Hand-over after the visit to an RC brand that sells only through its web shop.

They need a waterproof metal gear servo for steering 1/8 and 1/10 cars, also sold for the joints of model robot arms. They expect 20,000 a year. Their returns are mostly drowned electronics and stripped teeth, and they want to open and repair units with ordinary screwdrivers. The lead must arrive bundled, so that it isn't torn at unpacking.

**Performance at 8.4 V**
- 2.16 N m at stall, and 60 degrees in 0.08 s without load.
- 180 degrees of travel, with stops that bear a stall.
- Steady work: 3.6 kg on a 20 mm horn. A stall there pulls sideways on the output with 108 N.
- Free play at the horn: 1 degree at most.

**Surroundings**
- IP54, from -10 to 60 °C.
- 30 g without the lead.

**What it fits**
- The cars' servo bay is 33 x 17.5 mm. At the output's end it has a lead notch 7 mm wide and 6 mm deep.
- There is 27 mm of depth below the mounting face and 15 mm above it, up to the end of the output. The ears may cover 49 x 18 mm.
- The customer's rubber mounting bushes sit on 38.8 x 8.2 mm centres. Their grooves are 4.6 mm across and take ears 2.3 mm thick.
- The output axis stands 8.0 mm from the middle of the bay, toward the lead.
- Horns have the 25-tooth, 5.9 mm spline and an M3 screw.
- Supply is 6.0 to 8.4 V from the receiver, whose three 0.64 mm pins stand at 2.54 mm pitch. The lead needs at least 200 mm.

**Our means:** a precision gear and actuator works with turning, milling, gear cutting, grinding, heat treatment, presswork, die casting, sintering, plastic and rubber moulding and electronics assembly, and with suppliers of motors, bearings, extrusions, seals and plating.

**Design reasoning**

## Loads and speed at the output

Three cases size the servo.

- **Stall:** 2.16 N m, with 2.16 / 0.020 = 108 N sideways on the spline.
- **Steady work:** 3.6 x 9.81 x 0.020 = 0.71 N m, a third of stall.
- **Speed:** 60 degrees in 0.08 s is 750 degrees a second, or 125 rpm.

## Fitting 203:1 into a 33 mm bay

A 12 x 15 mm motor fits beside the output. Behind lead and bridge I count on 14.3 mN m and 27,500 rpm. At 76 % gear efficiency, torque needs a ratio of at least 2.16 / (0.0143 x 0.76) = 199. Speed allows at most 27,500 / 125 = 220, before any time for speeding up. I take 203:1.

| Choice | Taken | Weighed against it | Why it loses |
|---|---|---|---|
| Motor's position | upright, at the end away from the output | lying along the case | 17.3 mm is free beside the lower bearing's boss. A 15 mm motor leaves 2.3 mm for its pinion, and needs a right-angle mesh |
| Stages | four | three of about 5.9:1 | an 11-tooth pinion of module 0.3 needs a 65-tooth wheel, over 19 mm across |
| Gear axes | folded, two gears on one centre pin | all in a row | the centre distances add up to 31.5 mm, more than the inside length |
| Rotor | coreless copper cup | iron core | too slow to start (below) |
| Output bearings | ball | plain bushes | at a friction of 0.1 they take about 0.12 N m at stall, and 2.2 becomes 2.08 N m |
| Middle of the case | aluminium | nylon | the motor's heat must run along a 1 mm web to the outer walls; nylon conducts about 0.3 W/m K, aluminium about 200 |

The stages are 8:39, 11:41, 11:41 and 11:33. The first three have module 0.3, our finest hob, and the last has 0.4. The output wheel is 13.7 mm across and nearly fills the width.

## Six milliseconds to get moving

At 810 degrees a second, 60 degrees take 0.074 s. The rotor weighs 1.0 g; with all of it at the cup's radius of 4.95 mm, its inertia is 24.5 g mm². Speeding up then costs 24.5e-9 x 203² x 14.1 / 2.2 = 6.5 ms. A 4.5 g iron rotor, 9 mm across, has 45 g mm² and costs 12 ms.

## Teeth and shafts at stall

- **Last mesh:** 2.16 / 0.0066 = 327 N along the pitch circle, 348 N along the line of action. On 4.0 mm of face, one pair of teeth is worst off low on the pinion's flank, with radii of 0.59 and 2.42 mm: 0.418 √(348 x 206,000 x 2.12 / 4.0) = 2,580 MPa. Case-hardened steel bears about 2,400 MPa statically, so the face must grow to well over 4.0 x (2,580 / 2,400)² = 4.6 mm. At a third of the torque it is 1,490 MPa, too close to an endurance limit of about 1,500; the wider face lowers this too.
- **Centre pin, 2 mm:** 348 N between bush faces 8.6 mm apart gives 730 N mm and 930 MPa. A 1.5 mm pin would see 2,200 MPa.
- **Output bearings:** the 6 x 12 x 3 bearing carries up to 182 N from the mesh and 148 N from the horn, 330 N against a static rating of 363. The 4 x 9 x 2.5 bearing below carries 166 + 40 = 206 N against 226.
- **Output shaft:** it is necked to 4.6 mm where the third wheel passes, with 0.17 mm to spare. With its 2 mm core hole, torsion gives 117 MPa there, and bending up to 131 MPa when horn and mesh pull opposite ways.
- **Stops:** a rib under the output wheel meets two blocks 95 degrees to each side. 488 N on 2.75 x 2.3 mm is 77 MPa on the nylon. Moist, it bears about 110 MPa at 23 °C, but much less when hot.

## Four axes held by two nylon pieces

The last mesh has 0.03 mm of backlash, which is gone when its centres close by 0.03 / (2 tan 20°) = 0.04 mm. Moulding alone doesn't hold that. The gear deck and the top cover are therefore moulded with 0.15 mm of stock on their seats and then milled to within 0.02 mm. The cover grips the deck with 0.04 mm of press across its width, so the seats in both pieces refer to one outline.

Brass bushes spread the centre pin's load to about 30 MPa on the nylon. Wheels that overlap lie at least 0.3 mm apart.

## Heat out, water out

Holding the steady load makes 1.3 to 2.4 W, by estimate. The middle case cradles the motor, and silicone fills the 0.15 mm between them. Over the 94 mm² of contact it costs 2.4 x 0.00015 / (1.5 x 94e-6) = 2.6 K, where air would cost nearly 150 K by that path. A thermistor reads the cradle's heat, and the controller cuts back before 80 °C.

A 0.9 mm high nitrile band in each seam is squeezed to 0.68 mm. An O-ring seals the shaft above its upper bearing, small rings seal the screw heads, and a rubber grommet grips the lead. The horn screw's hole ends in solid steel.

## Reading the output and feeding the board

The potentiometer is centred in the same bore of the deck as the lower bearing. Its slit blade is 0.06 mm wider than the slot in the output shaft, so it springs against both sides and adds no play. The board lies beneath, pressed up by a foam pad. Two wires run to the motor and three to the potentiometer, these three with a loop of slack for soldering outside the case. The 220 mm lead is folded and tied.

## Who makes what, at 20,000 a year

| Pieces | Material | Process | What it asks of the shape |
|---|---|---|---|
| Top cover, bottom cover, gear deck | PA6-GF30 | injection moulded; cover and deck seats milled | 0.6 degree draft, stock on seats |
| Middle case | aluminium 6063-T6 | extruded, sawn, milled, anodised | one section from end to end |
| Output gear | 16MnCr5 | turned, milled, hobbed, spline broached, hardened, ground, nickel-plated | a groove where the broach runs out |
| First, second and third pinions; second and third wheels | 16MnCr5 | turned, hobbed, hardened; wheels broached | pinion and wheel apart, so that the hob runs through |
| First wheel | aluminium 7075-T6 | turned, broached, hobbed, hard anodised | thinner teeth, for the coat |
| Motor pinion; three bushes | brass C360 | turned; pinion hobbed, bushes knurled | plain outlines |
| Grommet | EPDM | moulded | parts through the lead's plane |
| Label; board | PET; FR4 | die cut; etched and assembled | flat |

Motor, potting silicone, potentiometer, bearings, pins, screws, seals, pad, lead, plug and tie are bought.

## Closing it, and opening it again

1. The deck bush, the second pin, the lower bearing, the potentiometer and the motor go into the deck, the deck into the middle case, and the motor is potted.
2. The first gear, the output gear and the second gear go in from above. The third gear rolls in from the side, into the output's neck, and the centre pin drops through.
3. The top cover, with its bearing and bushes, presses onto the deck.
4. From below come the soldered board, the grommet and the bottom cover, then four screws.

For service the same four screws open both seams. To replace the board, the potentiometer or the potted motor alone, wires must be unsoldered; the spare that holds all three needs no soldering.

## Check against the note

| Target | Verdict |
|---|---|
| 2.16 N m | to be tested; 2.2 by calculation. The motor's rating is above usual catalogue values for its size, so a sample must be measured first |
| 60 degrees in 0.08 s | to be tested on a sample; 0.074 + 0.0065 = 0.0805 s with the whole rotor at the cup's radius. About 0.15 g of its 1.0 g is shaft and commutator, close to the axis, which leaves 0.85 x 6.5 = 5.5 ms and 0.0795 s, a thin margin. Drag of 0.015 N m from O-ring and grease, not counted here, would use it up; the motor must then be stronger |
| 180 degrees, stops | travel met; stops at ±95 degrees, their strength to be worked out for hot nylon and the rotor's blow, and tested. If it falls short, the blocks need metal faces |
| 3.6 kg steadily | missed in hot air: the case warms by an estimated 25 to 50 K, so at 60 °C the controller cuts back. The 20 K left up to 80 °C allow about 3.6 x √(20 / 50) = 2.3 kg; is that enough for the buyer? |
| Stripped teeth | missed by calculation: a single stall puts 2,580 MPa on the last mesh, against 2,400, until its face is widened. Bending at the tooth roots and a kerb's blow are still to be worked out. Even then the teeth won't bear stalls without number. A test must show how many. We sell the output gear and the first, second and third gears, each pinion already pressed into its wheel, as a spare set, with grease, and with silicone for the grommet, whose seam the same screws open. The pressed-on motor pinion comes with the motor's spare |
| 1 degree of play | to be tested; estimate 0.75 |
| IP54, -10 °C | to be tested; not built for immersion. Were the buyer's drowned units under water? Then we need depth and time, and seals worked out for them |
| 30 g | missed; about 34 g by estimate, before the last mesh is widened. Steel gears and the aluminium case are the price of strength and cooling. Does the buyer accept about 5 g more, with the wider mesh? |
| Bay and lead notch | met: body 32.4 x 16.8 mm; grommet 6.3 mm wide, 2.9 mm out |
| Depth, height, ears | met: 24.2 mm, 13.1 mm, 44 x 16 mm |
| Mounts, output axis, spline | met, as given |
| Supply, plug, lead | met: 6.0 to 8.4 V, three-way socket, 220 mm, tied |
| Opening and repair with ordinary screwdrivers | opening met, by four small cross-head screws; repair missed for board, potentiometer and motor, which need a soldering iron, and the motor is potted in. We sell all three as one spare, ready soldered in a middle case with deck, grommet and lead, and with silicone to seal the grommet again. The unit's own covers, gears, centre pin and seals move over to it with the same screwdriver; it costs more than a board |

Release waits for the wider last mesh, for the sums still open, for the buyer's answers, and for every test above on a sample.

design.py (build123d, millimetres) builds the pieces and their assembly, and ends with product, the parts list, where each made piece names the folder of its shop programs. Its other words: bodies: what moves as one, the first standing still; joins: how the copies of a body hold; joints: a tree, each at 0 in the pose drawn; flexible: thin and springy; couples: gears, screws, belts and cables; cables: drawn only; order: each copy with the way it comes from, and how far; show: about six seconds of the product at work; stands: false if it is held, hung or bolted down; mounted: what a wall, door or bench holds; in_place: wound, tied or threaded where it sits; yearly: how many are made in a year; spec: the ratings, loads, sizes and flows of such a product; drives: what moves each axis; tools: tool points with their payload; tolerances: datums, sizes and fits that matter, by piece. Part 1 of 2:

FILE: design.py
"""Waterproof coreless mini servo with metal gears: 2.16 N m and 0.08 s for 60 degrees at 8.4 V."""

import math

from build123d import *

# Case datum: X along the case toward the lead, Y across it, Z up the output shaft, with the roof at HEIGHT.

# Case
LENGTH, WIDTH, HEIGHT = 32.4, 16.8, 30.8
CORNER_R, EDGE_R, BLEND = 0.7, 0.4, 0.25
UNDERSIDE, LOWER_SEAM, UPPER_SEAM = -0.4, 6.2, 18.8
DRAFT = 0.6
PRY_LENGTH, PRY_DEPTH = 20.4, 0.35
ROOF_BREAK_X, ROOF_END_Z = -6.7, 29.2
BEVEL_X, BEVEL_Z = 14.7, 29.4
STEP_X, STEP_WIDTH, STEP_TOP = (-10.4, 15.1), 15.0, 31.5
REAR_LOBE_X, REAR_LOBE_R, FRONT_LOBE_R, LOBE_BLEND = -8.25, 4.6, 8.1, 0.8
BOSS_D, BOSS_TOP, RING_D, RING_TOP = 13.4, 32.9, 10.7, 33.3
LABEL_X, LABEL_SIZE, LABEL_R, LABEL_RECESS, LABEL_THICK, LABEL_GAP = -5.3, (7.0, 12.4), 0.5, 0.3, 0.2, 0.15
TAB_SPAN, TAB_WIDTH, TAB_Z, TAB_THICK, TAB_R = 44.0, 16.0, 23.8, 2.3, 0.6
MOUNT_PITCH, MOUNT_D, MOUNT_MOUTH = (38.8, 8.2), 4.6, 2.7
NOTCH, NOTCH_Z = 2.85, 0.85

# Register: the eight-sided outline on which deck, covers and gaskets are set to each other
REGISTER_X, REGISTER_Y, REGISTER_CUT, REGISTER_R = 15.1, 7.3, 3.3, 2.0
REGISTER_PLAY, LEAD_IN = 0.05, 0.3
DECK_PRESS, SEAM_GAP, GEAR_ROOM_X = 0.04, 0.05, 15.2  # the top cover grips the deck, and clamps it on the middle case before the seam closes
SEAT_STOCK = 0.15  # moulded on the faces that set the gears' centres and end play, and milled off
GASKET, GLAND_WIDTH, GLAND_DEPTH = (0.4, 0.9), 0.6, 0.68
ROOM_WALL, ROOM_LEDGE = 1.1, 0.55
CRADLE_D, CRADLE_WALL, CRADLE_X = 12.3, 1.0, -4.8
RIB_X, LEDGE_RIB_R, HOLD_RIB, HOLD_LEDGE = 2.4, 0.8, (1.6, 0.85), 0.5
FLOOR, LIP_WALL, LIP_TOP, LIP_PLAY, INSIDE_R = 0.5, 0.8, 7.3, 0.15, 0.4
CEILING, CEILING_END_Z, BOSS_WALL = 29.9, 28.3, 1.5

# Screws: they cut their own thread in the plastic
SCREW_D, SCREW_HEAD_D, SCREW_HEAD_H = 1.4, 2.66, 1.16
SCREW_PITCH, SCREW_CLEAR_D, SCREW_PILOT_D = (29.6, 14.0), 1.6, 1.1
CASE_SCREW_LENGTH, POT_SCREW_LENGTH = 22, 4
SCREW_RING, SCREW_RING_SEAT = (1.4, 0.35), (2.2, 0.29)

# Gears, which run in grease: module, pinion's teeth, wheel's teeth, thinning of each tooth; 203:1 in all
STAGES = [(0.3, 8, 39, 0.03), (0.3, 11, 41, 0.02), (0.3, 11, 41, 0.02), (0.4, 11, 33, 0.015)]  # 0.3 is the finest hob
SHIFT, PRESSURE_ANGLE = 0.4, 20  # pinions are shifted out, wheels in
CENTRES = [m * (pinion + wheel) / 2 for m, pinion, wheel, _ in STAGES]
OUTPUT_X = 8.0
CENTRE_X = OUTPUT_X - CENTRES[3]
SECOND_X = CENTRE_X - CENTRES[2]
MOTOR_X = CENTRE_X - CENTRES[0]
CENTRE_PIN, SECOND_PIN, SECOND_PIN_Z = (2.0, 13), (1.5, 9), 21.1
GEAR_PLAY, BUSH_PLAY = 0.02, 0.01  # on the pins
PINION_TIP = {0: 3.14, 1: 4.08, 2: 4.08, 3: 5.44}  # topped, so that the tips keep a soft core
PINION_Z = {0: 18.0, 1: 18.55, 2: 23.95, 3: 21.35}
PINION_LENGTH = {0: 1.8, 1: 2.75, 2: 4.15, 3: 5.7}
PINION_CHAMFER = {1: 0.25, 2: 0.1, 3: 0.1}  # the first's takes its tips in under the output wheel's
STUB_D = {1: 3.6, 2: 3.6, 3: 4.8}  # the turned-down teeth that go into the wheel
STUB_LENGTH = {1: 1.0, 2: 1.45, 3: 1.35}
STUB_PRESS = {1: 0.03, 2: 0.02, 3: 0.02}
MOTOR_PINION_PRESS, GEAR_CHAMFER = 0.015, 0.1
WHEEL_Z = {1: 18.65, 2: 19.85, 3: 25.7, 4: 21.4}  # wheels that overlap lie 0.3 apart, twice what their end plays can close
WHEEL_WIDTH = {1: 0.9, 2: 1.2, 3: 2.25, 4: 4.0}
RECESS_D, RECESS_DEPTH = 9.6, {2: 0.6, 3: 1.0}
HAT_D, HAT_BORE, HAT_DEPTH, HAT_HEIGHT = 6.5, 5.5, 4.25, 5.55
DECK_BUSH, CENTRE_BUSH, SECOND_BUSH, BUSH_CHAMFER = (5.5, 1.5), (4.0, 3.0), (3.0, 2.0), 0.15
CENTRE_BUSH_Z, SECOND_BUSH_Z, BUSH_PROUD = 27.1, 28.15, 0.2
NYLON_STRAIN, BEARING_PRESS, BEARING_SLIP = 0.01, 0.06, 0.005  # pins and bushes stretch their seats by 1 %

# Output gear: 25-tooth servo spline of 5.9 mm with an M3 horn screw
SPLINE_D, SPLINE_ROOT_D, SPLINE_TEETH, SPLINE_LAND = 5.9, 5.3, 25, 0.1
SPLINE_TOP, SPLINE_CHAMFER = 36.9, 0.5
RUN_OUT_D, RUN_OUT_Z = 5.2, 32.8  # the broach's groove, inside the cover's ring
HORN_THREAD, HORN_DEPTH, HORN_SINK = 3.0, 6.5, 3.9
OUTPUT_Z, HUB_D, HUB_Z, END_PLAY = 14.5, 5.0, 18.6, 0.1
NECK_D, NECK_FILLET, COLLAR_D, COLLAR_Z = 4.6, 0.2, 6.8, 28.25
LIGHTENING_D, LIGHTENING_R, LIGHTENING_PITCH, CORE_HOLE = 2.3, 3.8, 45, (2.0, 13)
SLOT_WIDTH, SLOT_DEPTH, SLOT_CHAMFER = 1.3, 1.6, 0.15
UPPER_BEARING, UPPER_BEARING_Z = (6, 12, 3), 28.5
LOWER_BEARING, LOWER_BEARING_Z = (4, 9, 2.5), 14.9
SHAFT_RING, SHAFT_GLAND, SHAFT_HOLE_D = (6, 1), (7.6, 1.2), 6.2
SEAL_TRACK_D = 5.94  # 5.97 when it is plated, so that the upper bearing slides over it
TRAVEL, STOP_ANGLE = 90, 95
STOP_RIB, STOP_RIB_Z, STOP_FILLET = (5.8, 1.8), 18.8, 1.2  # reach and width
STOP_BLOCK_R, STOP_BLOCK_THICK = 2.85, 3.6

# Gear deck
DECK_Z, DECK_TOP, DECK_RIM_TOP, DECK_RIM, DECK_SILL = 17.0, 18.4, 21.1, 0.8, (7.2, 19.55)
HOOD_D, HOOD_TOP, HOOD_ROOM, ROOM_TAPER = 5.1, 23.9, (3.55, 20.1), 0.1
WHEEL_ROOM = 0.22
THRUST_PAD_D, JOURNAL_HOLE_D, BEARING_RELIEF, BEARING_BOSS_D = 5.4, 4.3, (8.0, 0.15), 11.6

# Motor and potentiometer
VOLTS, MOTOR_OHMS = 8.4, 1.5
MOTOR_D, MOTOR_LENGTH, MOTOR_SHAFT_D, MOTOR_PILOT, PILOT_PLAY = 12.0, 15.0, 1.0, (4.0, 0.8), 0.01
MOTOR_SCREW, MOTOR_SCREW_HEAD, MOTOR_SCREW_Z, MOTOR_SCREW_PITCH, MOTOR_TAG = (1.6, 3), (3.2, 1.3), 18.1, 9.0, (4.2, 0.9)
POT_Z, POT_D, POT_HEIGHT, POT_PILOT, POT_PLAY, POT_SHAFT_D = 14.2, 9.0, 3.0, 0.6, 0.05, 3.5
BLADE_TOP, BLADE_SLIT, BLADE_PRESS = 15.8, (0.4, 2.0), 0.06
POT_EAR_R, POT_EAR_ANGLE, POT_EAR_D, POT_EAR_THICK = 6.2, 135, 3.0, 0.8
POT_LUGS, POT_LUG_LENGTH = (1.2, 2.6, 4.0), 1.2

# Board, with pads on which the lead lies flat and holes for the other wires
BOARD_X, BOARD_WIDTH, BOARD_THICK, BOARD_CUT, BOARD_PLAY = (-0.9, 13.8), 14.2, 0.8, 2.3, 0.1
POCKET_R, PAD_X, PAD_SIZE, BOARD_RIB_X = 1.7, 6.0, (6, 8), 8.5
LEAD_PAD_X, LEAD_PAD_PITCH = 11.2, 1.7
MOTOR_PADS = [(1.6, 3.4), (1.6, -3.4)]
POT_PADS = [(9.8, -3.2), (9.8, -4.5), (9.8, -5.8)]
MOTOR_WIRE_D, POT_WIRE_D, SLACK_X = 0.9, 0.6, 7.0

# Grommet, 220 mm lead and plug
LEAD_Z, WIRE_D = 6.7, 1.2
GROMMET_FLANGE, GROMMET_FLANGE_THICK = (6.3, 4.1), 1.0
GROMMET_NOSE, GROMMET_REACH = (5.4, 3.0), 2.9
GROMMET_NOTCH, GROMMET_SQUEEZE = (5.2, 2.8), 0.15
PLUG_SIZE, PLUG_PITCH, PLUG_GRIP = (14.4, 7.7, 2.6), 2.54, (5.0, 8.1)  # JR socket for 0.64 mm square pins
PLUG_WINDOW, PLUG_LATCH, PLUG_SEAM = (6.1, 11.0), (1.5, 9.1), 0.1
PLUG_AT, PLUG_HEADING, PLUG_ROLL = (25.6, 13.9, 10.5), -37, -26
TIE_AT, TIE_HEADING, TIE_LOOP, TIE_WIDTH = (6.0, 30.3, 7.0), -45, (5.2, 6.2), 2.8
TIE_TAIL = [(0.0, 2.8), (2.4, 3.3), (4.9, 3.6), (7.8, 6.1), (11.6, 8.2), (30, 12.5)]
# The hank, from grommet to plug: the middle core's place on the floor's axes, and the ribbon's lean from upright
HANK = [(22.2, -7.2, 7.5, 0), (25.3, -5.9, 6.7, -10), (27.7, -3.4, 5.9, -15), (28.9, -0.1, 5.0, -15), (28.8, 4.8, 3.9, -10), (27.4, 10.6, 2.7, 0),
        (24.7, 16.2, 2.0, 25), (19.7, 21.5, 2.0, 45), (13.6, 24.8, 3.4, 30), (8.8, 26.7, 5.4, 5), (5.0, 29.2, 6.2, 5), (0.2, 31.9, 5.8, 10),
        (-4.6, 32.6, 5.2, 15), (-9.4, 34.6, 4.8, 15), (-12.2, 38.8, 5.0, 10), (-10.2, 42.4, 5.8, 0), (-5.5, 41.9, 7.0, 25), (0.6, 37.2, 7.4, 30),
        (7.2, 31.4, 7.4, 5), (12.7, 26.8, 9.8, 15), (19.1, 20.3, 12.6, 10), (21.1, 13.9, 14.2, 0), (15.8, 14.7, 13.2, 0), (11.2, 21.6, 10.8, 0),
        (5.6, 29.9, 8.0, 0), (1.3, 32.4, 10.0, 25), (-3.1, 33.9, 12.8, 60), (-7.9, 36.3, 13.4, 75), (-9.6, 37.6, 9.2, 75), (-5.9, 35.2, 6.6, 60),
        (-0.5, 34.2, 5.8, 20), (6.4, 30.6, 6.0, 0), (13.5, 24.4, 7.0, 45), (20.4, 18.0, 9.6, 62)]

ON_BASE = (Align.CENTER, Align.CENTER, Align.MIN)
HANGING = (Align.CENTER, Align.CENTER, Align.MAX)
SLOPE = math.tan(math.radians(DRAFT))
SCREW_SPOTS = [(sx * SCREW_PITCH[0] / 2, sy * SCREW_PITCH[1] / 2) for sx in (1, -1) for sy in (1, -1)]
MOTOR_SCREW_SPOTS = [(0, side * MOTOR_SCREW_PITCH / 2) for side in (1, -1)]
# Milled seats: X, diameter, mouth, floor, length of the lead-in
COVER_SEATS = [(OUTPUT_X, UPPER_BEARING[1] - BEARING_PRESS, UPPER_BEARING_Z, UPPER_BEARING_Z + UPPER_BEARING[2], LEAD_IN),
               (CENTRE_X, CENTRE_BUSH[0] * (1 - NYLON_STRAIN), CENTRE_BUSH_Z + BUSH_PROUD, CENTRE_BUSH_Z + CENTRE_BUSH[1], BUSH_CHAMFER),
               (SECOND_X, SECOND_BUSH[0] * (1 - NYLON_STRAIN), SECOND_BUSH_Z + BUSH_PROUD, SECOND_BUSH_Z + SECOND_BUSH[1], BUSH_CHAMFER)]
DECK_SEATS = {"potentiometer": (OUTPUT_X, POT_D + POT_PLAY, POT_Z, LOWER_BEARING_Z, LEAD_IN),
              "bearing": (OUTPUT_X, LOWER_BEARING[1] - BEARING_PRESS, POT_Z, LOWER_BEARING_Z + LOWER_BEARING[2], LEAD_IN),
              "motor": (MOTOR_X, MOTOR_PILOT[0] + PILOT_PLAY, DECK_Z, DECK_Z + MOTOR_PILOT[1] + 0.1, BUSH_CHAMFER),
              "bush": (CENTRE_X, DECK_BUSH[0] * (1 - NYLON_STRAIN), DECK_TOP, DECK_Z - SEAT_STOCK, BUSH_CHAMFER),
              "pin": (SECOND_X, SECOND_PIN[0] * (1 - NYLON_STRAIN), HOOD_TOP, SECOND_PIN_Z, BUSH_CHAMFER)}


def polar(radius, degrees):
    return radius * math.cos(math.radians(degrees)), radius * math.sin(math.radians(degrees))


POT_EAR_SPOTS = [polar(POT_EAR_R, side * POT_EAR_ANGLE) for side in (1, -1)]


def octagon_points(x, y, cut):
    return [(x, y - cut), (x - cut, y), (cut - x, y), (-x, y - cut), (-x, cut - y), (cut - x, -y), (x - cut, -y), (x, cut - y)]


def register(z, inset=0.0, ledge=0.0, end=None):
    """The register's outline at height z, drawn in by inset all round and by ledge more at the four corners; end moves its two ends out to that X."""
    x = end or REGISTER_X - inset
    cut = REGISTER_CUT + x - REGISTER_X + (inset + ledge) * math.sqrt(2) - inset
    with BuildSketch(Plane.XY.offset(z)) as outline:
        Polygon(*octagon_points(x, REGISTER_Y - inset, cut), align=None)
        fillet(outline.vertices(), REGISTER_R - inset)
    return outline.sketch


def cover_register(z, stock=0.0, ledge=0.0):
    """The top cover's outline round the deck: tight at the sides and corners, clear at the ends."""
    return register(z, REGISTER_PLAY + DECK_PRESS / 2 + stock, ledge, GEAR_ROOM_X)


def wheel_tip(n):
    module, _, teeth, _ = STAGES[n - 1]
    return module * (teeth + 2 - 2 * SHIFT)


def toothed(z, module, teeth, shift, thinning, outside):
    """Involute teeth at height z, the first on +X."""
    pitch_r, alpha = module * teeth / 2, math.radians(PRESSURE_ANGLE)
    base_r, root_r, tip_r = pitch_r * math.cos(alpha), pitch_r + module * (shift - 1.25), outside / 2
    thickness = module * (math.pi / 2 + 2 * shift * math.tan(alpha)) - thinning

    def half_tooth(r):
        roll = math.acos(min(base_r / r, 1))
        return math.degrees(thickness / 2 / pitch_r + math.tan(alpha) - alpha - math.tan(roll) + roll)

    foot_r, step = root_r + module / 4, 360 / teeth
    start_r = max(base_r, foot_r)
    flank = [start_r + (tip_r - start_r) * (k / 4) ** 1.5 for k in range(5)]
    with BuildLine(mode=Mode.PRIVATE) as tooth:
        for side in (-1, 1):
            Spline(*[polar(r, side * half_tooth(r)) for r in flank])
            if start_r > foot_r:
                Line(*[polar(r, side * half_tooth(r)) for r in (foot_r, start_r)])
        CenterArc((0, 0), tip_r, -half_tooth(tip_r), 2 * half_tooth(tip_r))
        ThreePointArc(polar(foot_r, half_tooth(foot_r)), polar(root_r, step / 2), polar(foot_r, step - half_tooth(foot_r)))
    with BuildSketch(Plane.XY.offset(z)) as outline:
        make_face([edge.rotate(Axis.Z, k * step) for k in range(teeth) for edge in tooth.edges()])
    return outline.sketch


def pinion_teeth(n, outside):
    module, teeth, _, thinning = STAGES[n]
    return toothed(0, module, teeth, SHIFT, thinning, outside)


def wheel_teeth(n, z=0):
    module, _, teeth, thinning = STAGES[n - 1]
    return toothed(z, module, teeth, -SHIFT, thinning, wheel_tip(n))


def turned(points, x=0.0):
    """A half section of (diameter, z) points about the upright axis at x."""
    with BuildSketch(Plane.XZ) as section:
        Polygon(*[(x + d / 2, z) for d, z in points], align=None)
    return section.sketch


def upright(x):
    return Axis((x, 0, 0), (0, 0, 1))


def seat(x, d, mouth, floor, lead, stock=0.0):
    """Half section of a round seat at x with a lead-in at its mouth; the mould leaves stock on its wall and floor."""
    inward, flare = math.copysign(1, floor - mouth), LEAD_IN / 2
    outside, throat, end = mouth - inward * 0.2, mouth + inward * lead * (1 + stock / flare), floor - inward * stock
    return turned([(0, outside), (d + 2 * flare, outside), (d + 2 * flare, mouth), (d - 2 * stock, throat), (d - 2 * stock, end), (0, end)], x)


def edges_at(builder, z):
    return builder.edges().filter_by(lambda e: abs(e.bounding_box().min.Z - z) < 1e-3 and abs(e.bounding_box().max.Z - z) < 1e-3)


def coves(plane, half_width, z):
    """Sections of the blends in the two corners where walls at plus and minus half_width rise from a floor at z."""
    with BuildSketch(plane) as section:
        for side in (1, -1):
            with Locations((side * half_width, z)):
                Rectangle(2 * BLEND, 2 * BLEND)
                with Locations((side * BLEND, BLEND)):
                    Circle(BLEND, mode=Mode.SUBTRACT)
    return section.sketch


def make_top_cover(stock=0.0):
    """With stock, as it leaves the mould."""
    end, side = LENGTH / 2, WIDTH / 2
    tab_top, ledge_z = TAB_Z + TAB_THICK, DECK_RIM_TOP - stock
    _, outer, width = UPPER_BEARING
    seat_top = UPPER_BEARING_Z + width
    with BuildPart() as cover:
        # Body: the ends are widest under the tabs, the sides at the seam
        rim_z = UPPER_SEAM + SEAM_GAP
        with BuildSketch(Plane.XZ):
            foot = end - (TAB_Z - rim_z) * SLOPE
            Polygon((-foot, rim_z), (foot, rim_z), (end, TAB_Z), (end - (BEVEL_Z - TAB_Z) * SLOPE, BEVEL_Z), (BEVEL_X, HEIGHT),
                    (ROOF_BREAK_X, HEIGHT), ((ROOF_END_Z - TAB_Z) * SLOPE - end, ROOF_END_Z), (-end, TAB_Z), align=None)
        extrude(amount=WIDTH, both=True)
        with BuildSketch(Plane.YZ):
            top = side - (HEIGHT - rim_z) * SLOPE
            Polygon((-side, rim_z), (side, rim_z), (top, HEIGHT), (-top, HEIGHT), align=None)
        extrude(amount=LENGTH, both=True, mode=Mode.INTERSECT)
        fillet(cover.edges().filter_by(lambda e: abs(e.tangent_at(0.5).Z) > 0.99), CORNER_R)
        fillet(cover.edges().filter_by(lambda e: e.bounding_box().min.Z > ROOF_END_Z - 0.1 and (abs(e.center().Y) > 1 or abs(e.center().X) > end - 1)), EDGE_R)

        # Raised step with a lobe blended in at each end, output boss and label recess
        with BuildSketch(Plane.XY.offset(ROOF_END_Z - EDGE_R)) as step:
            with Locations((OUTPUT_X, 0)):
                Circle(FRONT_LOBE_R)
            Rectangle(LENGTH + 2, STEP_WIDTH, mode=Mode.INTERSECT)
            with Locations((sum(STEP_X) / 2, 0)):
                RectangleRounded(STEP_X[1] - STEP_X[0], STEP_WIDTH, 0.5)
            with Locations((REAR_LOBE_X, 0)):
                Circle(REAR_LOBE_R)
            fillet(step.vertices().filter_by(lambda v: 1 < abs(v.Y) < REAR_LOBE_R), LOBE_BLEND)
        extrude(amount=STEP_TOP - ROOF_END_Z + EDGE_R)
        fillet(edges_at(cover, STEP_TOP), 0.2)
        extrude(coves(Plane.YZ.offset(ROOF_BREAK_X), STEP_WIDTH / 2, HEIGHT), BEVEL_X - EDGE_R - ROOF_BREAK_X)
        with Locations((OUTPUT_X, 0, STEP_TOP)):
            Cone(BOSS_D / 2, BOSS_D / 2 - 0.05, BOSS_TOP - STEP_TOP, align=ON_BASE)
        fillet(edges_at(cover, BOSS_TOP), EDGE_R)
        with Locations((OUTPUT_X, 0, BOSS_TOP)):
            Cylinder(RING_D / 2, RING_TOP - BOSS_TOP, align=ON_BASE)
        fillet(edges_at(cover, RING_TOP), 0.15)
        for z, d, radius in ((STEP_TOP, BOSS_D, BLEND), (BOSS_TOP, RING_D, 0.15)):
            fillet(edges_at(cover, z).filter_by(GeomType.CIRCLE).filter_by(lambda e: abs(e.radius - d / 2) < 1e-3), radius)
        with BuildSketch(Plane.XY.offset(STEP_TOP)):
            with Locations((LABEL_X, 0)):
                RectangleRounded(*LABEL_SIZE, LABEL_R)
        extrude(amount=-LABEL_RECESS, mode=Mode.SUBTRACT)

        # Tabs with four holes for rubber mounting bushes, which open to the ends between rounded horns
        with BuildPart() as tabs:
            with BuildSketch(Plane.XY.offset(TAB_Z)) as plan:
                RectangleRounded(TAB_SPAN, TAB_WIDTH, TAB_R)
                with GridLocations(*MOUNT_PITCH, 2, 2):
                    Circle(MOUNT_D / 2, mode=Mode.SUBTRACT)
                with GridLocations(TAB_SPAN, MOUNT_PITCH[1], 2, 2):
                    Rectangle(TAB_SPAN - MOUNT_PITCH[0], MOUNT_MOUTH, mode=Mode.SUBTRACT)
                fillet(plan.vertices().filter_by(lambda v: abs(abs(abs(v.Y) - MOUNT_PITCH[1] / 2) - MOUNT_MOUTH / 2) < 1e-3), EDGE_R)
            extrude(amount=TAB_THICK)
            fillet(edges_at(tabs, tab_top), BLEND)
        extrude(coves(Plane.XZ, end - TAB_THICK * SLOPE, tab_top), TAB_WIDTH / 2 - EDGE_R, both=True)

        # Gear room, with ledges in the corners and a rib on each side that clamp the deck
        with BuildPart(mode=Mode.SUBTRACT):
            extrude(cover_register(ledge_z, SEAT_STOCK, HOLD_LEDGE), CEILING - ledge_z, taper=DRAFT)
            with BuildSketch(Plane.XZ):
                Polygon((-end, UPPER_SEAM), (end, UPPER_SEAM), (end, CEILING), (ROOF_BREAK_X, CEILING), (-REGISTER_X, CEILING_END_Z), (-end, CEILING_END_Z), align=None)
            extrude(amount=WIDTH, both=True, mode=Mode.INTERSECT)
            with BuildSketch(Plane.XY.offset(ledge_z)):
                with Locations((RIB_X, REGISTER_Y), (RIB_X, -REGISTER_Y)):
                    RectangleRounded(HOLD_RIB[0], 2 * HOLD_RIB[1], 0.2)
            extrude(amount=CEILING - ledge_z, taper=-DRAFT, mode=Mode.SUBTRACT)
            # Bosses for the bearing and both bushes; the centre one dips into the third wheel's recess
            with BuildSketch(Plane.XY.offset(UPPER_BEARING_Z)):
                with Locations((OUTPUT_X, 0)):
                    Circle(outer / 2 + BOSS_WALL)
                    Rectangle(LENGTH, WIDTH, align=(Align.MIN, Align.CENTER))
            extrude(amount=HEIGHT - UPPER_BEARING_Z, mode=Mode.SUBTRACT)
            with BuildSketch(Plane.XY.offset(CENTRE_BUSH_Z + BUSH_PROUD)):
                with Locations((CENTRE_X, 0)):
                    Circle(CENTRE_BUSH[0] / 2 + BOSS_WALL)
                with Locations((OUTPUT_X, 0)):
                    Circle(outer / 2 + LEAD_IN / 2, mode=Mode.SUBTRACT)
            extrude(amount=HEIGHT - CENTRE_BUSH_Z, mode=Mode.SUBTRACT)
            with BuildSketch(Plane.XY.offset(SECOND_BUSH_Z + BUSH_PROUD)):
                with Locations((SECOND_X, 0)):
                    Circle(SECOND_BUSH[0] / 2 + BOSS_WALL)
                    Rectangle(CENTRES[2], BOSS_WALL, align=(Align.MIN, Align.CENTER))
            extrude(amount=HEIGHT - SECOND_BUSH_Z, mode=Mode.SUBTRACT)
        extrude(cover_register(UPPER_SEAM, stock), ledge_z - UPPER_SEAM, mode=Mode.SUBTRACT)
        extrude(register(UPPER_SEAM, -GLAND_WIDTH), GLAND_DEPTH, mode=Mode.SUBTRACT)
        with Locations((0, 0, UPPER_SEAM)):
            Box(PRY_LENGTH, WIDTH + 1, PRY_DEPTH, align=ON_BASE, mode=Mode.SUBTRACT)
        with Locations(*[(x, y, UPPER_SEAM) for x, y in SCREW_SPOTS]):
            Cone(SCREW_PILOT_D / 2, SCREW_PILOT_D / 2 - 0.05, NOTCH_Z + CASE_SCREW_LENGTH + 0.8 - UPPER_SEAM, align=ON_BASE, mode=Mode.SUBTRACT)

        # Seats of the bearing and the bushes, and the O-ring's gland
        gland_top = seat_top + SHAFT_GLAND[1]
        for x, d, mouth, floor, lead in COVER_SEATS:
            revolve(seat(x, d, mouth, floor, lead, stock), upright(x), mode=Mode.SUBTRACT)
        revolve(seat(OUTPUT_X, SHAFT_GLAND[0], seat_top, gland_top, LEAD_IN / 2), upright(OUTPUT_X), mode=Mode.SUBTRACT)
        with Locations((OUTPUT_X, 0, RING_TOP)):
            Hole(SHAFT_HOLE_D / 2, RING_TOP - gland_top)
    return cover.part


def case_section():
    """The middle case's extruded section: a curved web that cradles the motor and parts it from the electrics, and ledges in the corners."""
    x, y = LENGTH / 2 - ROOM_WALL, WIDTH / 2 - ROOM_WALL
    with BuildSketch() as room:
        Polygon(*octagon_points(x, y, REGISTER_CUT + ROOM_LEDGE), align=None)
        with BuildSketch(mode=Mode.SUBTRACT):
            with Locations((MOTOR_X, 0)):
                Circle(CRADLE_D / 2 + CRADLE_WALL)
            with Locations((CRADLE_X, 0)):
                Rectangle(CRADLE_WALL, WIDTH, align=(Align.MIN, Align.CENTER))
                Rectangle(LENGTH, WIDTH, align=(Align.MAX, Align.CENTER), mode=Mode.SUBTRACT)
        with Locations((MOTOR_X, 0)):
            Circle(CRADLE_D / 2)
        # Two pairs of ribs seat the board, which the pad presses between them
        with Locations(*[(rib_x, side * y) for rib_x in (RIB_X, BOARD_RIB_X) for side in (1, -1)]):
            Circle(LEDGE_RIB_R, mode=Mode.SUBTRACT)
        fillet(room.vertices().filter_by(lambda v: abs(v.Y) > 1), 0.5)
    with BuildSketch() as section:
        RectangleRounded(LENGTH, WIDTH, CORNER_R)
        add(room.sketch, mode=Mode.SUBTRACT)
    return section.sketch


def board_pocket(z):
    with BuildSketch(Plane.XY.offset(z)) as pocket:
        add(register(0))
        with Locations((BOARD_X[0] - BOARD_PLAY, 0)):
            RectangleRounded(LENGTH, 2 * REGISTER_Y, POCKET_R, align=(Align.MIN, Align.CENTER), mode=Mode.INTERSECT)
    return pocket.sketch


def make_middle_case():
    with BuildPart() as case:
        with BuildSketch(Plane.XY.offset(LOWER_SEAM)):
            add(case_section())
        extrude(amount=UPPER_SEAM - LOWER_SEAM)
        # Rebates for the deck and for the bottom cover's lip, and the board's pocket
        extrude(register(DECK_Z), UPPER_SEAM - DECK_Z, mode=Mode.SUBTRACT)
        extrude(register(LOWER_SEAM), LIP_TOP - LOWER_SEAM, mode=Mode.SUBTRACT)
        extrude(board_pocket(LIP_TOP), BOARD_THICK, mode=Mode.SUBTRACT)
        with Locations((LENGTH / 2, 0, LEAD_Z)):
            Box(3 * ROOM_WALL, *GROMMET_NOTCH, mode=Mode.SUBTRACT)
        with Locations(*[(x, y, UPPER_SEAM) for x, y in SCREW_SPOTS]):
            Hole(SCREW_CLEAR_D / 2)
    return case.part


def make_bottom_cover():
    lip_inset = REGISTER_PLAY + LIP_WALL
    gland_z = LOWER_SEAM - GLAND_DEPTH
    with BuildPart() as cover:
        with BuildSketch(Plane.XY.offset(LOWER_SEAM)):
            RectangleRounded(LENGTH, WIDTH, CORNER_R)
        extrude(amount=UNDERSIDE - LOWER_SEAM, taper=DRAFT)
        fillet(edges_at(cover, UNDERSIDE), EDGE_R)
        # A notch in each corner takes a screw's head
        with BuildSketch(Plane.XY.offset(UNDERSIDE)):
            with GridLocations(LENGTH, WIDTH, 2, 2):
                RectangleRounded(2 * NOTCH, 2 * NOTCH, SCREW_HEAD_D / 2 + 0.1)
        extrude(amount=NOTCH_Z - UNDERSIDE, mode=Mode.SUBTRACT)
        # Gasket groove and the lip that enters the middle case
        extrude(register(gland_z, -GLAND_WIDTH), GLAND_DEPTH, mode=Mode.SUBTRACT)
        with Locations((0, 0, LOWER_SEAM)):
            Box(PRY_LENGTH, WIDTH + 1, PRY_DEPTH, align=HANGING, mode=Mode.SUBTRACT)
        extrude(register(gland_z, REGISTER_PLAY), LIP_TOP - LIP_PLAY - gland_z)
        chamfer(edges_at(cover, LIP_TOP - LIP_PLAY), 0.2)
        extrude(register(LIP_TOP, lip_inset), FLOOR - LIP_TOP, taper=DRAFT, mode=Mode.SUBTRACT)
        fillet(edges_at(cover, FLOOR), INSIDE_R)
        # Seat of the grommet
        with Locations((LENGTH / 2, 0, LEAD_Z - GROMMET_NOTCH[1] / 2)):
            Box(4, GROMMET_NOTCH[0], 4, align=ON_BASE, mode=Mode.SUBTRACT)
        with Locations((LENGTH / 2 - ROOM_WALL - 1, 0, LEAD_Z - GROMMET_FLANGE[1] / 2 - 0.1)):
            Box(2, GROMMET_FLANGE[0] + 0.2, 4, align=ON_BASE, mode=Mode.SUBTRACT)
        with Locations((REGISTER_X, 0, gland_z)):
            Box(GLAND_WIDTH, GROMMET_FLANGE[0] + 0.2, 4, align=ON_BASE, mode=Mode.SUBTRACT)
        with Locations(*[(x, y, NOTCH_Z) for x, y in SCREW_SPOTS]):
            Cone(SCREW_CLEAR_D / 2 - 0.04, SCREW_CLEAR_D / 2 + 0.02, LOWER_SEAM - NOTCH_Z, align=ON_BASE, mode=Mode.SUBTRACT)
            Cylinder(SCREW_RING_SEAT[0] / 2, SCREW_RING_SEAT[1], align=ON_BASE, mode=Mode.SUBTRACT)
    return cover.part


def make_gear_deck(stock=0.0):
    """With stock, as it leaves the mould."""
    rim_top, hood_top = DECK_RIM_TOP + stock, HOOD_TOP + stock
    first_room, second_room = wheel_tip(1) / 2 + WHEEL_ROOM, wheel_tip(2) / 2 + WHEEL_ROOM
    with BuildPart() as deck:
        # Tray, whose rim is cut back where the second wheel passes
        extrude(register(DECK_Z, REGISTER_PLAY - stock), rim_top - DECK_Z, taper=DRAFT if stock else 0)
        chamfer(edges_at(deck, rim_top), LEAD_IN + 2 * stock)
        extrude(register(rim_top, REGISTER_PLAY + DECK_RIM, 0.3), DECK_TOP - rim_top, taper=1, mode=Mode.SUBTRACT)
        fillet(edges_at(deck, DECK_TOP), INSIDE_R - 0.1)
        with BuildSketch(Plane.XY.offset(DECK_SILL[1])):
            with Locations((SECOND_X, 0)):
                Circle(second_room)
                Rectangle(LENGTH, DECK_SILL[0], align=(Align.MAX, Align.CENTER))
        extrude(amount=HOOD_TOP - DECK_SILL[1], mode=Mode.SUBTRACT)
        # Hood over the motor pinion, scooped for the first wheel
        with BuildPart():
            with Locations((SECOND_X, 0, DECK_TOP)):
                Cone(HOOD_D / 2, HOOD_D / 2 - 0.06, hood_top - DECK_TOP, align=ON_BASE)
            with Locations((CENTRE_X, 0, DECK_TOP)):
                Cone(first_room - 0.06, first_room, hood_top - DECK_TOP, align=ON_BASE, mode=Mode.SUBTRACT)
        # Two blocks, backed by the rim, stop the output's rib; a pad takes a push on the horn
        with BuildSketch(Plane.XY.offset(DECK_TOP)) as blocks:
            for side in (1, -1):
                with Locations(Pos(OUTPUT_X, 0) * Rot(0, 0, side * STOP_ANGLE) * Pos(STOP_BLOCK_R, side * (STOP_RIB[1] + STOP_BLOCK_THICK) / 2)):
                    Rectangle(WIDTH / 2, STOP_BLOCK_THICK, align=(Align.MIN, Align.CENTER))
            with Locations((CENTRE_X, 0)):
                Circle(first_room, mode=Mode.SUBTRACT)
            fillet(blocks.vertices(), 0.2)
            add(register(0, REGISTER_PLAY + DECK_RIM / 2), mode=Mode.INTERSECT)
        extrude(amount=DECK_RIM_TOP - DECK_TOP)
        with Locations((OUTPUT_X, 0, DECK_TOP)):
            Cylinder(THRUST_PAD_D / 2, HUB_Z - END_PLAY + stock - DECK_TOP, align=ON_BASE)
        # A boss underneath holds the lower bearing, and the potentiometer in the same bore
        with Locations((OUTPUT_X, 0, POT_Z)):
            Cone(BEARING_BOSS_D / 2 - 0.05, BEARING_BOSS_D / 2, DECK_Z - POT_Z, align=ON_BASE)
            with Locations(*POT_EAR_SPOTS):
                Cone(POT_EAR_D / 2 - 0.05, POT_EAR_D / 2, DECK_Z - POT_Z, align=ON_BASE)
                Cone(SCREW_PILOT_D / 2, SCREW_PILOT_D / 2 - 0.04, POT_SCREW_LENGTH - POT_EAR_THICK + 0.5, align=ON_BASE, mode=Mode.SUBTRACT)
            Cylinder(BEARING_RELIEF[0] / 2, DECK_SEATS["bearing"][3] + BEARING_RELIEF[1] - POT_Z, align=ON_BASE, mode=Mode.SUBTRACT)
            Cylinder(JOURNAL_HOLE_D / 2, DECK_RIM_TOP - POT_Z, align=ON_BASE, mode=Mode.SUBTRACT)
        # Seats, the motor pinion's room, and the motor's screw holes
        for row in DECK_SEATS.values():
            revolve(seat(*row, stock), upright(row[0]), mode=Mode.SUBTRACT)
        with Locations((MOTOR_X, 0, DECK_Z)):
            Cone((HOOD_ROOM[0] + ROOM_TAPER) / 2, HOOD_ROOM[0] / 2, HOOD_ROOM[1] - DECK_Z, align=ON_BASE, mode=Mode.SUBTRACT)
        with Locations(*[(MOTOR_X + x, y, DECK_TOP) for x, y in MOTOR_SCREW_SPOTS]):
            Cylinder(MOTOR_SCREW[0] / 2 + 0.1, DECK_TOP - DECK_Z, align=HANGING, mode=Mode.SUBTRACT)
            Cylinder(MOTOR_SCREW_HEAD[0] / 2 + 0.15, DECK_TOP - MOTOR_SCREW_Z, align=HANGING, mode=Mode.SUBTRACT)
    return deck.part


def pinion_bore(n):
    return (SECOND_PIN if n == 2 else CENTRE_PIN)[0] + GEAR_PLAY


def pinion_outline(n):
    """Half section of a pinion's blank, from its stub end."""
    tip, stub, length, c = PINION_TIP[n], STUB_D[n], PINION_LENGTH[n], PINION_CHAMFER[n]
    return [(stub - 2 * GEAR_CHAMFER, 0), (stub, GEAR_CHAMFER), (stub, STUB_LENGTH[n]), (tip, STUB_LENGTH[n]), (tip, length - c), (tip - 2 * c, length)]


def pinion(n):
    bore, length, c = pinion_bore(n), PINION_LENGTH[n], GEAR_CHAMFER
    with BuildPart() as gear:
        revolve(turned([(bore, c), (bore + 2 * c, 0), *pinion_outline(n), (bore + 2 * c, length), (bore, length - c)]), Axis.Z)
        extrude(pinion_teeth(n, PINION_TIP[n] + 0.02), length, mode=Mode.INTERSECT)
    return gear.part


def stub_hole(n):
    """The toothed hole into which pinion n's stub is pressed."""
    return pinion_teeth(n, STUB_D[n] - STUB_PRESS[n])


def make_first_pinion():
    return pinion(1)


def make_second_pinion():
    return pinion(2)


def make_third_pinion():
    return pinion(3)


def flat_wheel(n):
    with BuildPart() as gear:
        extrude(wheel_teeth(n), WHEEL_WIDTH[n])
        extrude(stub_hole(n), WHEEL_WIDTH[n], mode=Mode.SUBTRACT)
        if n in RECESS_DEPTH:
            with Locations((0, 0, WHEEL_WIDTH[n])):
                Hole(RECESS_D / 2, RECESS_DEPTH[n])
    return gear.part


def make_first_wheel():
    return flat_wheel(1)


def make_third_wheel():
    return flat_wheel(3)


def make_second_wheel():  # a hat that sits over the deck's hood
    with BuildPart() as gear:
        extrude(wheel_teeth(2), WHEEL_WIDTH[2])
        Cylinder(HAT_D / 2, HAT_HEIGHT, align=ON_BASE)
        chamfer(edges_at(gear, HAT_HEIGHT), LEAD_IN)
        Cylinder(RECESS_D / 2, RECESS_DEPTH[2], align=ON_BASE, mode=Mode.SUBTRACT)
        Cylinder(HAT_BORE / 2, HAT_DEPTH, align=ON_BASE, mode=Mode.SUBTRACT)
        extrude(stub_hole(2), HAT_HEIGHT, mode=Mode.SUBTRACT)
    return gear.part


def make_motor_pinion():
    with BuildPart() as gear:
        extrude(pinion_teeth(0, PINION_TIP[0]), PINION_LENGTH[0])
        Cylinder((MOTOR_SHAFT_D - MOTOR_PINION_PRESS) / 2, PINION_LENGTH[0], align=ON_BASE, mode=Mode.SUBTRACT)
    return gear.part


def serration():
    """Corners of the spline's V teeth, from the first crest on, a little outside the blank."""
    step, crest_r, root_r = 360 / SPLINE_TEETH, SPLINE_D / 2 + 0.01, SPLINE_ROOT_D / 2
    land = math.degrees(SPLINE_LAND / SPLINE_D)
    return [polar(r, k * step + turn) for k in range(SPLINE_TEETH) for r, turn in ((crest_r, land), (root_r, step / 2 - land), (root_r, step / 2 + land), (crest_r, step - land))]


def lower_journal():
    """Ground outlines, as (diameter, z)."""
    d = LOWER_BEARING[0] - BEARING_SLIP
    return [(d - 2 * LEAD_IN, OUTPUT_Z), (d, OUTPUT_Z + LEAD_IN), (d, HUB_Z), (HUB_D, HUB_Z)]


def upper_journal():
    d, seat_top = UPPER_BEARING[0] - BEARING_SLIP, UPPER_BEARING_Z + UPPER_BEARING[2]
    return [(COLLAR_D, UPPER_BEARING_Z), (d, UPPER_BEARING_Z), (d, seat_top), (SEAL_TRACK_D, seat_top + 0.1), (SEAL_TRACK_D, RUN_OUT_Z - 0.2), (SEAL_TRACK_D - 0.2, RUN_OUT_Z)]


def lightening_spots():
    return [polar(LIGHTENING_R, turn) for turn in range(LIGHTENING_PITCH, 360, LIGHTENING_PITCH)]


def make_output_gear():
    wheel_z, wheel_top = WHEEL_Z[4], WHEEL_Z[4] + WHEEL_WIDTH[4]
    with BuildPart() as gear:
        # Journals, hub, the neck where the third wheel passes, collar and the O-ring's track
        revolve(turned([(0, OUTPUT_Z), *lower_journal(), (HUB_D, wheel_z), (COLLAR_D, wheel_z), (COLLAR_D, wheel_top), (NECK_D, wheel_top), (NECK_D, COLLAR_Z), (COLLAR_D, COLLAR_Z),
                        *upper_journal(), (RUN_OUT_D, RUN_OUT_Z), (RUN_OUT_D, RING_TOP), (0, RING_TOP)]), Axis.Z)
        fillet(gear.edges().filter_by(GeomType.CIRCLE).filter_by(lambda e: abs(e.radius - NECK_D / 2) < 1e-3), NECK_FILLET)
        extrude(wheel_teeth(4, wheel_z), WHEEL_WIDTH[4])
        # Spline and the horn screw's thread
        with BuildPart():
            revolve(turned([(0, RING_TOP), (SPLINE_D, RING_TOP), (SPLINE_D, SPLINE_TOP - SPLINE_CHAMFER), (SPLINE_D - 2 * SPLINE_CHAMFER, SPLINE_TOP), (0, SPLINE_TOP)]), Axis.Z)
            with BuildSketch(Plane.XY.offset(RING_TOP)):
                Polygon(*serration(), align=None)
            extrude(amount=SPLINE_TOP - RING_TOP, mode=Mode.INTERSECT)
        with Locations((0, 0, SPLINE_TOP)):
            CounterSinkHole(HORN_THREAD / 2, HORN_SINK / 2, HORN_DEPTH, 90)
        # Stop rib under the wheel, lightening holes, and the potentiometer's slot
        with BuildSketch(Plane.XY.offset(STOP_RIB_Z)) as rib:
            Circle(STOP_RIB[0])
            Rectangle(LENGTH, STOP_RIB[1], align=(Align.MIN, Align.CENTER), mode=Mode.INTERSECT)
            Circle(HUB_D / 2)
            fillet(rib.vertices().filter_by(lambda v: 0 < v.X < HUB_D / 2 and abs(v.Y) > 0.1), STOP_FILLET)
        extrude(amount=wheel_z - STOP_RIB_Z)
        with Locations(*[(x, y, wheel_z) for x, y in lightening_spots()]):
            Cylinder(LIGHTENING_D / 2, WHEEL_WIDTH[4], align=ON_BASE, mode=Mode.SUBTRACT)
        with Locations((0, 0, OUTPUT_Z)):
            Cylinder(CORE_HOLE[0] / 2, CORE_HOLE[1], align=ON_BASE, mode=Mode.SUBTRACT)
        with BuildSketch(Plane.YZ):
            half = [(SLOT_WIDTH / 2 + SLOT_CHAMFER, OUTPUT_Z), (SLOT_WIDTH / 2, OUTPUT_Z + SLOT_CHAMFER), (SLOT_WIDTH / 2, OUTPUT_Z + SLOT_DEPTH)]
            Polygon(*half, *[(-y, z) for y, z in reversed(half)], align=None)
        extrude(amount=HUB_D, both=True, mode=Mode.SUBTRACT)
    return gear.part


def pin_bush(d, length, pin):  # knurled outside
    with BuildPart() as bush:
        Cylinder(d / 2, length, align=ON_BASE)
        Hole((pin[0] + BUSH_PLAY) / 2)
        chamfer(bush.edges().filter_by(GeomType.CIRCLE), BUSH_CHAMFER)
    return bush.part


def make_pin_bush():
    return pin_bush(*CENTRE_BUSH, CENTRE_PIN)


def make_deck_bush():
    return pin_bush(*DECK_BUSH, CENTRE_PIN)


def make_second_bush():
    return pin_bush(*SECOND_BUSH, SECOND_PIN)


def lead_section(x):
    """The flat lead's three cores and the webs between them, undersize so that the rubber grips."""
    with BuildSketch(Plane.YZ.offset(x)) as section:
        with GridLocations(WIRE_D, 0, 3, 1):
            Circle(WIRE_D / 2 - 0.05)
        Rectangle(2 * WIRE_D, WIRE_D / 3)
    return section.sketch


def make_grommet():
    """Along X from the case's end face; its hole closes round the lead."""
    with BuildPart() as grommet:
        for x in (0, -ROOM_WALL - GROMMET_FLANGE_THICK):
            with BuildPart() as flange:
                with Locations((x + GROMMET_FLANGE_THICK / 2, 0, 0)):
                    Box(GROMMET_FLANGE_THICK, *GROMMET_FLANGE)
                fillet(flange.edges().filter_by(Axis.X), 0.8)
                fillet(flange.faces().sort_by(Axis.X)[-1 if x == 0 else 0].edges(), EDGE_R)
        with BuildSketch(Plane.YZ):
            RectangleRounded(*[size + 2 * GROMMET_SQUEEZE for size in GROMMET_NOTCH], 0.3)
        extrude(amount=-ROOM_WALL)
        with BuildSketch(Plane.YZ.offset(GROMMET_FLANGE_THICK)):
            RectangleRounded(*GROMMET_NOSE, 0.6)
        extrude(amount=GROMMET_REACH - GROMMET_FLANGE_THICK, taper=2)
        fillet(grommet.faces().sort_by(Axis.X)[-1].edges(), 0.3)
        extrude(lead_section(0), GROMMET_REACH, both=True, mode=Mode.SUBTRACT)
    return grommet.part


def make_label():
    with BuildPart() as label:
        with BuildSketch():
            RectangleRounded(*[size - 2 * LABEL_GAP for size in LABEL_SIZE], LABEL_R)
        extrude(amount=LABEL_THICK)
    return label.part


def board_outline():
    x0, x1, y = *BOARD_X, BOARD_WIDTH / 2
    return [(x0, 1 - y), (x0 + 1, -y), (x1 - BOARD_CUT, -y), (x1, BOARD_CUT - y), (x1, y - BOARD_CUT), (x1 - BOARD_CUT, y), (x0 + 1, y), (x0, y - 1)]


def make_control_board():
    with BuildPart() as board:
        with BuildSketch():
            Polygon(*board_outline(), align=None)
        extrude(amount=BOARD_THICK)
    return board.part


def make_board_pad():  # holds the board up against the middle case; 10 mm foam, drawn as it is squeezed
    with BuildPart() as pad:
        Box(*PAD_SIZE, LIP_TOP - FLOOR + 0.2, align=ON_BASE)
    return pad.part


def make_motor_stator():  # steel can, fixed magnet and brush cap; z = 0 is the mounting face
    pilot_d, pilot_h = MOTOR_PILOT
    journal = MOTOR_SHAFT_D + 0.04
    with BuildPart() as stator:
        revolve(turned([(journal, pilot_h), (pilot_d, pilot_h), (pilot_d, 0), (MOTOR_D - 0.6, 0), (MOTOR_D, -0.3), (MOTOR_D, -MOTOR_LENGTH), (0, -MOTOR_LENGTH),
                        (0, 1.2 - MOTOR_LENGTH), (10.8, 1.2 - MOTOR_LENGTH), (10.8, -2.4), (9.0, -2.4), (9.0, -11.2), (journal, -11.2)]), Axis.Z)
        with Locations(*MOTOR_SCREW_SPOTS):
            Hole(MOTOR_SCREW[0] / 2, 2.3)
        with Locations(*[(0, side * MOTOR_TAG[0], -MOTOR_LENGTH) for side in (1, -1)]):
            Box(1.4, 0.3, MOTOR_TAG[1], align=HANGING)
    return stator.part

def make_motor_rotor():  # shaft, commutator and hollow copper winding
    tip = PINION_Z[0] + PINION_LENGTH[0] - DECK_Z
    with BuildPart() as rotor:
        revolve(turned([(0, tip), (MOTOR_SHAFT_D - 0.2, tip), (MOTOR_SHAFT_D, tip - 0.2), (MOTOR_SHAFT_D, -11.3), (2, -11.3), (2, -11.5), (9.4, -11.5), (9.4, -2.8), (10.4, -2.8),
                        (10.4, -12.3), (2, -12.3), (2, 1.3 - MOTOR_LENGTH), (0, 1.3 - MOTOR_LENGTH)]), Axis.Z)
    return rotor.part


def make_motor_potting():  # carries the motor's heat into the cradle
    foot = LIP_TOP + BOARD_THICK
    with BuildPart() as potting:
        with BuildSketch(Plane.XY.offset(foot)):
            Circle(CRADLE_D / 2)
            Circle(MOTOR_D / 2, mode=Mode.SUBTRACT)
            with Locations((CRADLE_X + CRADLE_WALL / 2 - MOTOR_X, 0)):
                Rectangle(LENGTH, WIDTH, align=(Align.MIN, Align.CENTER), mode=Mode.INTERSECT)
        extrude(amount=DECK_Z - 0.5 - foot)
    return potting.part


def make_potentiometer_body():  # z = 0 is the mounting face
    with BuildPart() as body:
        revolve(turned([(0, -POT_HEIGHT), (POT_D, -POT_HEIGHT), (POT_D, POT_PILOT), (POT_D - 1, POT_PILOT), (POT_D - 1, 0), (0, 0)]), Axis.Z)
        with BuildSketch():
            for x, y in POT_EAR_SPOTS:
                SlotCenterPoint((x / 2, y / 2), (x, y), POT_EAR_D)
            with Locations(*POT_EAR_SPOTS):
                Circle(SCREW_CLEAR_D / 2, mode=Mode.SUBTRACT)
        extrude(amount=-POT_EAR_THICK)
        with Locations(*[(x, 0, -POT_HEIGHT) for x in POT_LUGS]):
            Box(0.8, 0.3, POT_LUG_LENGTH, align=HANGING)
        revolve(turned([(0, -2.05), (7.1, -2.05), (7.1, -0.95), (POT_SHAFT_D + 0.06, -0.95), (POT_SHAFT_D + 0.06, 0), (0, 0)]), Axis.Z, mode=Mode.SUBTRACT)
    return body.part


def make_potentiometer_shaft():  # wiper disc, and a slit blade that springs against both sides of the output gear's slot
    top = BLADE_TOP - POT_Z
    with BuildPart() as shaft:
        revolve(turned([(0, -2), (7, -2), (7, -1), (POT_SHAFT_D, -1), (POT_SHAFT_D, top), (0, top)]), Axis.Z)
        with Locations(*[(0, side * ((SLOT_WIDTH + BLADE_PRESS) / 2 + 1), 0) for side in (1, -1)]):
            Box(POT_D, 2, top, align=ON_BASE, mode=Mode.SUBTRACT)
        chamfer(edges_at(shaft, top), SLOT_CHAMFER)
        with Locations((0, 0, top)):
            Box(POT_D, *BLADE_SLIT, align=HANGING, mode=Mode.SUBTRACT)
    return shaft.part


def ring(inside, outside, width):
    with BuildPart() as race:
        Cylinder(outside / 2, width, align=ON_BASE)
        Hole(inside / 2)
    return race.part


def inner_ring(bore, outer, width):
    return ring(bore, bore + (outer - bore) / 4, width)


def outer_ring(bore, outer, width):
    """With its balls and cage, which lie a little below its faces."""
    rings = (outer - bore) / 4
    shoulder, cage = outer - rings, bore + rings + 0.06
    with BuildPart() as race:
        revolve(turned([(outer, 0), (outer, width), (shoulder, width), (shoulder, width - 0.15), (cage, width - 0.15), (cage, 0.15), (shoulder, 0.15), (shoulder, 0)]), Axis.Z)
    return race.part


def o_ring(bore, cord):
    with BuildPart() as seal:
        Torus((bore + cord) / 2, cord / 2)
    return seal.part


def gasket(gap=0.0):
    """A band on edge as it lies round the register, before the covers squeeze it by a quarter; gap leaves room for the grommet's neck."""
    with BuildPart() as band:
        extrude(register(0, REGISTER_PLAY - GASKET[0] - 0.02), GASKET[1] / 2, both=True)
        extrude(register(0, REGISTER_PLAY - 0.02), GASKET[1], both=True, mode=Mode.SUBTRACT)
        if gap:
            with Locations((LENGTH / 2, 0, 0)):
                Box(4, gap, 2, mode=Mode.SUBTRACT)
    return band.part


def pan_screw(d, length, head_d, head_h, tip_d, tip_length):
    with BuildPart() as screw:
        revolve(turned([(0, -length), (tip_d, -length), (d, tip_length - length), (d, 0), (head_d, 0), (head_d, 0.5 * head_h), (0.9 * head_d, 0.8 * head_h), (0.68 * head_d, head_h), (0, head_h)]), Axis.Z)
        with BuildSketch(Plane.XY.offset(head_h)):
            Rectangle(0.55 * head_d, 0.15 * head_d)
            Rectangle(0.15 * head_d, 0.55 * head_d)
        extrude(amount=-0.6 * head_h, mode=Mode.SUBTRACT)
    return screw.part


def tapping_screw(length):
    return pan_screw(SCREW_D, length, SCREW_HEAD_D, SCREW_HEAD_H, 0.2 * SCREW_D, 0.8 * SCREW_D)


def dowel(d, length):
    with BuildPart() as pin:
        Cylinder(d / 2, length, align=ON_BASE)
        chamfer(pin.edges().filter_by(GeomType.CIRCLE), d / 10)
    return pin.part


def make_plug_housing():
    """Along X from the wire end; each contact is held by a latch in the top face."""
    length, width, thick = PLUG_SIZE
    with BuildPart() as plug:
        Box(length, width, thick, align=(Align.MIN, Align.CENTER, Align.CENTER))
        Box(*PLUG_GRIP, thick, align=(Align.MIN, Align.CENTER, Align.CENTER))
        chamfer(plug.edges().filter_by(Axis.X).filter_by(lambda e: abs(e.center().Y) > width / 2 - 0.01 and e.length > 1), 0.15)
        with Locations(*[(0, k * PLUG_PITCH, 0) for k in (1, 0, -1)]):
            Box(length - 0.8, 1.7, 1.6, align=(Align.MIN, Align.CENTER, Align.CENTER), mode=Mode.SUBTRACT)
            Box(2 * length, 0.9, 0.9, mode=Mode.SUBTRACT)
        for k in (1, 0, -1):
            with BuildSketch(Plane.YZ.offset(length)):
                with Locations((k * PLUG_PITCH, 0)):
                    Rectangle(1.6, 1.6)
            extrude(amount=-0.5, taper=35, mode=Mode.SUBTRACT)
        # A window round three latches with bevelled tips, and the mould's seam on the nose
        (start, end), (latch_width, latch_end) = PLUG_WINDOW, PLUG_LATCH
        with BuildSketch(Plane.XY.offset(thick / 2)):
            with Locations((start, 0)):
                Rectangle(end - start, width - 0.6, align=(Align.MIN, Align.CENTER))
            with Locations(*[(start, k * PLUG_PITCH) for k in (1, 0, -1)]):
                Rectangle(latch_end - start, latch_width, align=(Align.MIN, Align.CENTER), mode=Mode.SUBTRACT)
        extrude(amount=-0.7, mode=Mode.SUBTRACT)
        chamfer(edges_at(plug, thick / 2).filter_by(lambda e: abs(e.center().X - latch_end) < 1e-3), 0.4)
        with Locations((length, 0, thick / 2)):
            Box(2 * (length - end), PLUG_SEAM, PLUG_SEAM, mode=Mode.SUBTRACT)
    return plug.part


def make_plug_contact():
    """Crimp barrel and socket box, along X from the housing's wire end."""
    with BuildPart() as contact:
        with Locations((PLUG_SIZE[0] - 0.8, 0, 0)):
            Box(4.8, 1.6, 1.5, align=(Align.MAX, Align.CENTER, Align.CENTER))
            Box(4.4, 0.7, 0.7, align=(Align.MAX, Align.CENTER, Align.CENTER), mode=Mode.SUBTRACT)
            Box(4.8, 2 * PLUG_SEAM, 1, align=(Align.MAX, Align.CENTER, Align.MIN), mode=Mode.SUBTRACT)
        with BuildSketch(Plane.YZ.offset(1.5)):
            Circle(0.75)
        extrude(amount=PLUG_SIZE[0] - 7)
        with BuildSketch(Plane.YZ.offset(1.5)):
            Circle(WIRE_D / 2)
        extrude(amount=2, mode=Mode.SUBTRACT)
    return contact.part


def make_twist_tie():
    """Foil on a wire: a loop round the hank, which runs along X, then the twisted ends and their flat tail."""
    with BuildPart() as tie:
        for width, thick in ((TIE_WIDTH, 0.15), (0.5, 0.4)):
            with BuildSketch(Plane.YZ):
                RectangleRounded(*[size + 2 * thick for size in TIE_LOOP], 1.9 + thick)
                RectangleRounded(*TIE_LOOP, 1.9, mode=Mode.SUBTRACT)
            extrude(amount=width / 2, both=True)
        twist, tip = Edge.make_spline([Vector(p) for p in TIE_TAIL[:-1]]), Vector(TIE_TAIL[-1])
        sections = [(twist @ (k / 18), twist % (k / 18), (0.9, 1.7) if 0 < k < 18 else (0.3, 0.8), 30 * k) for k in range(19)]
        sections += [(twist @ 1 + (tip - twist @ 1) * share, tip - twist @ 1, (0.3, width), 540) for share, width in ((0.2, 1.6), (1, 2.6))]
        for centre, heading, size, turn in sections:
            with BuildSketch(Plane(centre, x_dir=(0, 0, 1), z_dir=heading)):
                Rectangle(*size, rotation=turn)
        loft(ruled=True)
    return tie.part


lying = Pos(0, 0, WIDTH / 2) * Rot(90, 0, 0)
plug_place = Pos(*PLUG_AT) * Rot(0, 0, PLUG_HEADING) * Rot(PLUG_ROLL, 0, 0)


def at(x, y, z):
    return lying * Pos(x, y, z)


def spot(x, y, z):
    return list(at(x, y, z).position)


def way(x, y, z):
    return [x, -z, y]


def wire(d, colour, stations):
    return {"d": d, "finish": f"{colour} plastic", "through": [["case", list(point), list(Vector(heading).normalized())] for point, heading in stations]}


def lead_core(side, colour):
    """From its pad under the board, on which it lies flat, through the grommet and the hank into its contact; side 1 is the ribbon's upper edge."""
    y = side * WIRE_D
    stations = [(spot(LEAD_PAD_X, side * LEAD_PAD_PITCH, LIP_TOP - WIRE_D / 2), (1, 0, 0)), *[(spot(LENGTH / 2 + x, y, LEAD_Z), (1, 0, 0)) for x in (-ROOM_WALL, GROMMET_REACH)]]
    middle = [Vector(spot(LENGTH / 2 + GROMMET_REACH, 0, LEAD_Z)), *[Vector(row[:3]) for row in HANK], Vector(PLUG_AT)]
    for before, here, after, row in zip(middle, middle[1:], middle[2:], HANK):
        heading = ((here - before).normalized() + (after - here).normalized()).normalized()
        across = Vector(0, 0, 1).rotate(Axis((0, 0, 0), (*polar(1, TIE_HEADING), 0)), row[3])
        stations.append((here + (across - heading * across.dot(heading)).normalized() * y, heading))
    stations += [((plug_place * Pos(x, -side * PLUG_PITCH, 0)).position, polar(1, PLUG_HEADING)) for x in (0, 3.4)]
    return wire(WIRE_D, colour, stations)


def motor_wire(side, colour):
    (x, y), z = MOTOR_PADS[side < 0], DECK_Z - MOTOR_LENGTH - 0.7
    return wire(MOTOR_WIRE_D, colour, [(spot(MOTOR_X + 0.7, side * MOTOR_TAG[0], z), (1, 0, 0)), (spot(x - 3.6, y, z), (1, 0, 0)), (spot(x, y, z + 3.6), way(0, 0, 1)), (spot(x, y, LIP_TOP), way(0, 0, 1))])


def pot_wire(n, colour):
    """A loop of slack, so that the board can be soldered outside the case."""
    r, z, (x, y) = OUTPUT_X + POT_LUGS[n] - SLACK_X, POT_Z - POT_HEIGHT - 0.7, POT_PADS[n]
    return wire(POT_WIRE_D, colour, [(spot(SLACK_X + r, 0.15, z), way(0, 1, 0)), (spot(SLACK_X, r, z), (-1, 0, 0)), (spot(SLACK_X - r, 0, z), way(0, -1, 0)),
                                     (spot(SLACK_X, y, z), (1, 0, 0)), (spot(x, y, LIP_TOP + BOARD_THICK), way(0, 0, -1))])


if __name__ == "__main__":
    down = Rot(180, 0, 0)
    contact, case_screw, pot_screw = make_plug_contact(), tapping_screw(CASE_SCREW_LENGTH), tapping_screw(POT_SCREW_LENGTH)
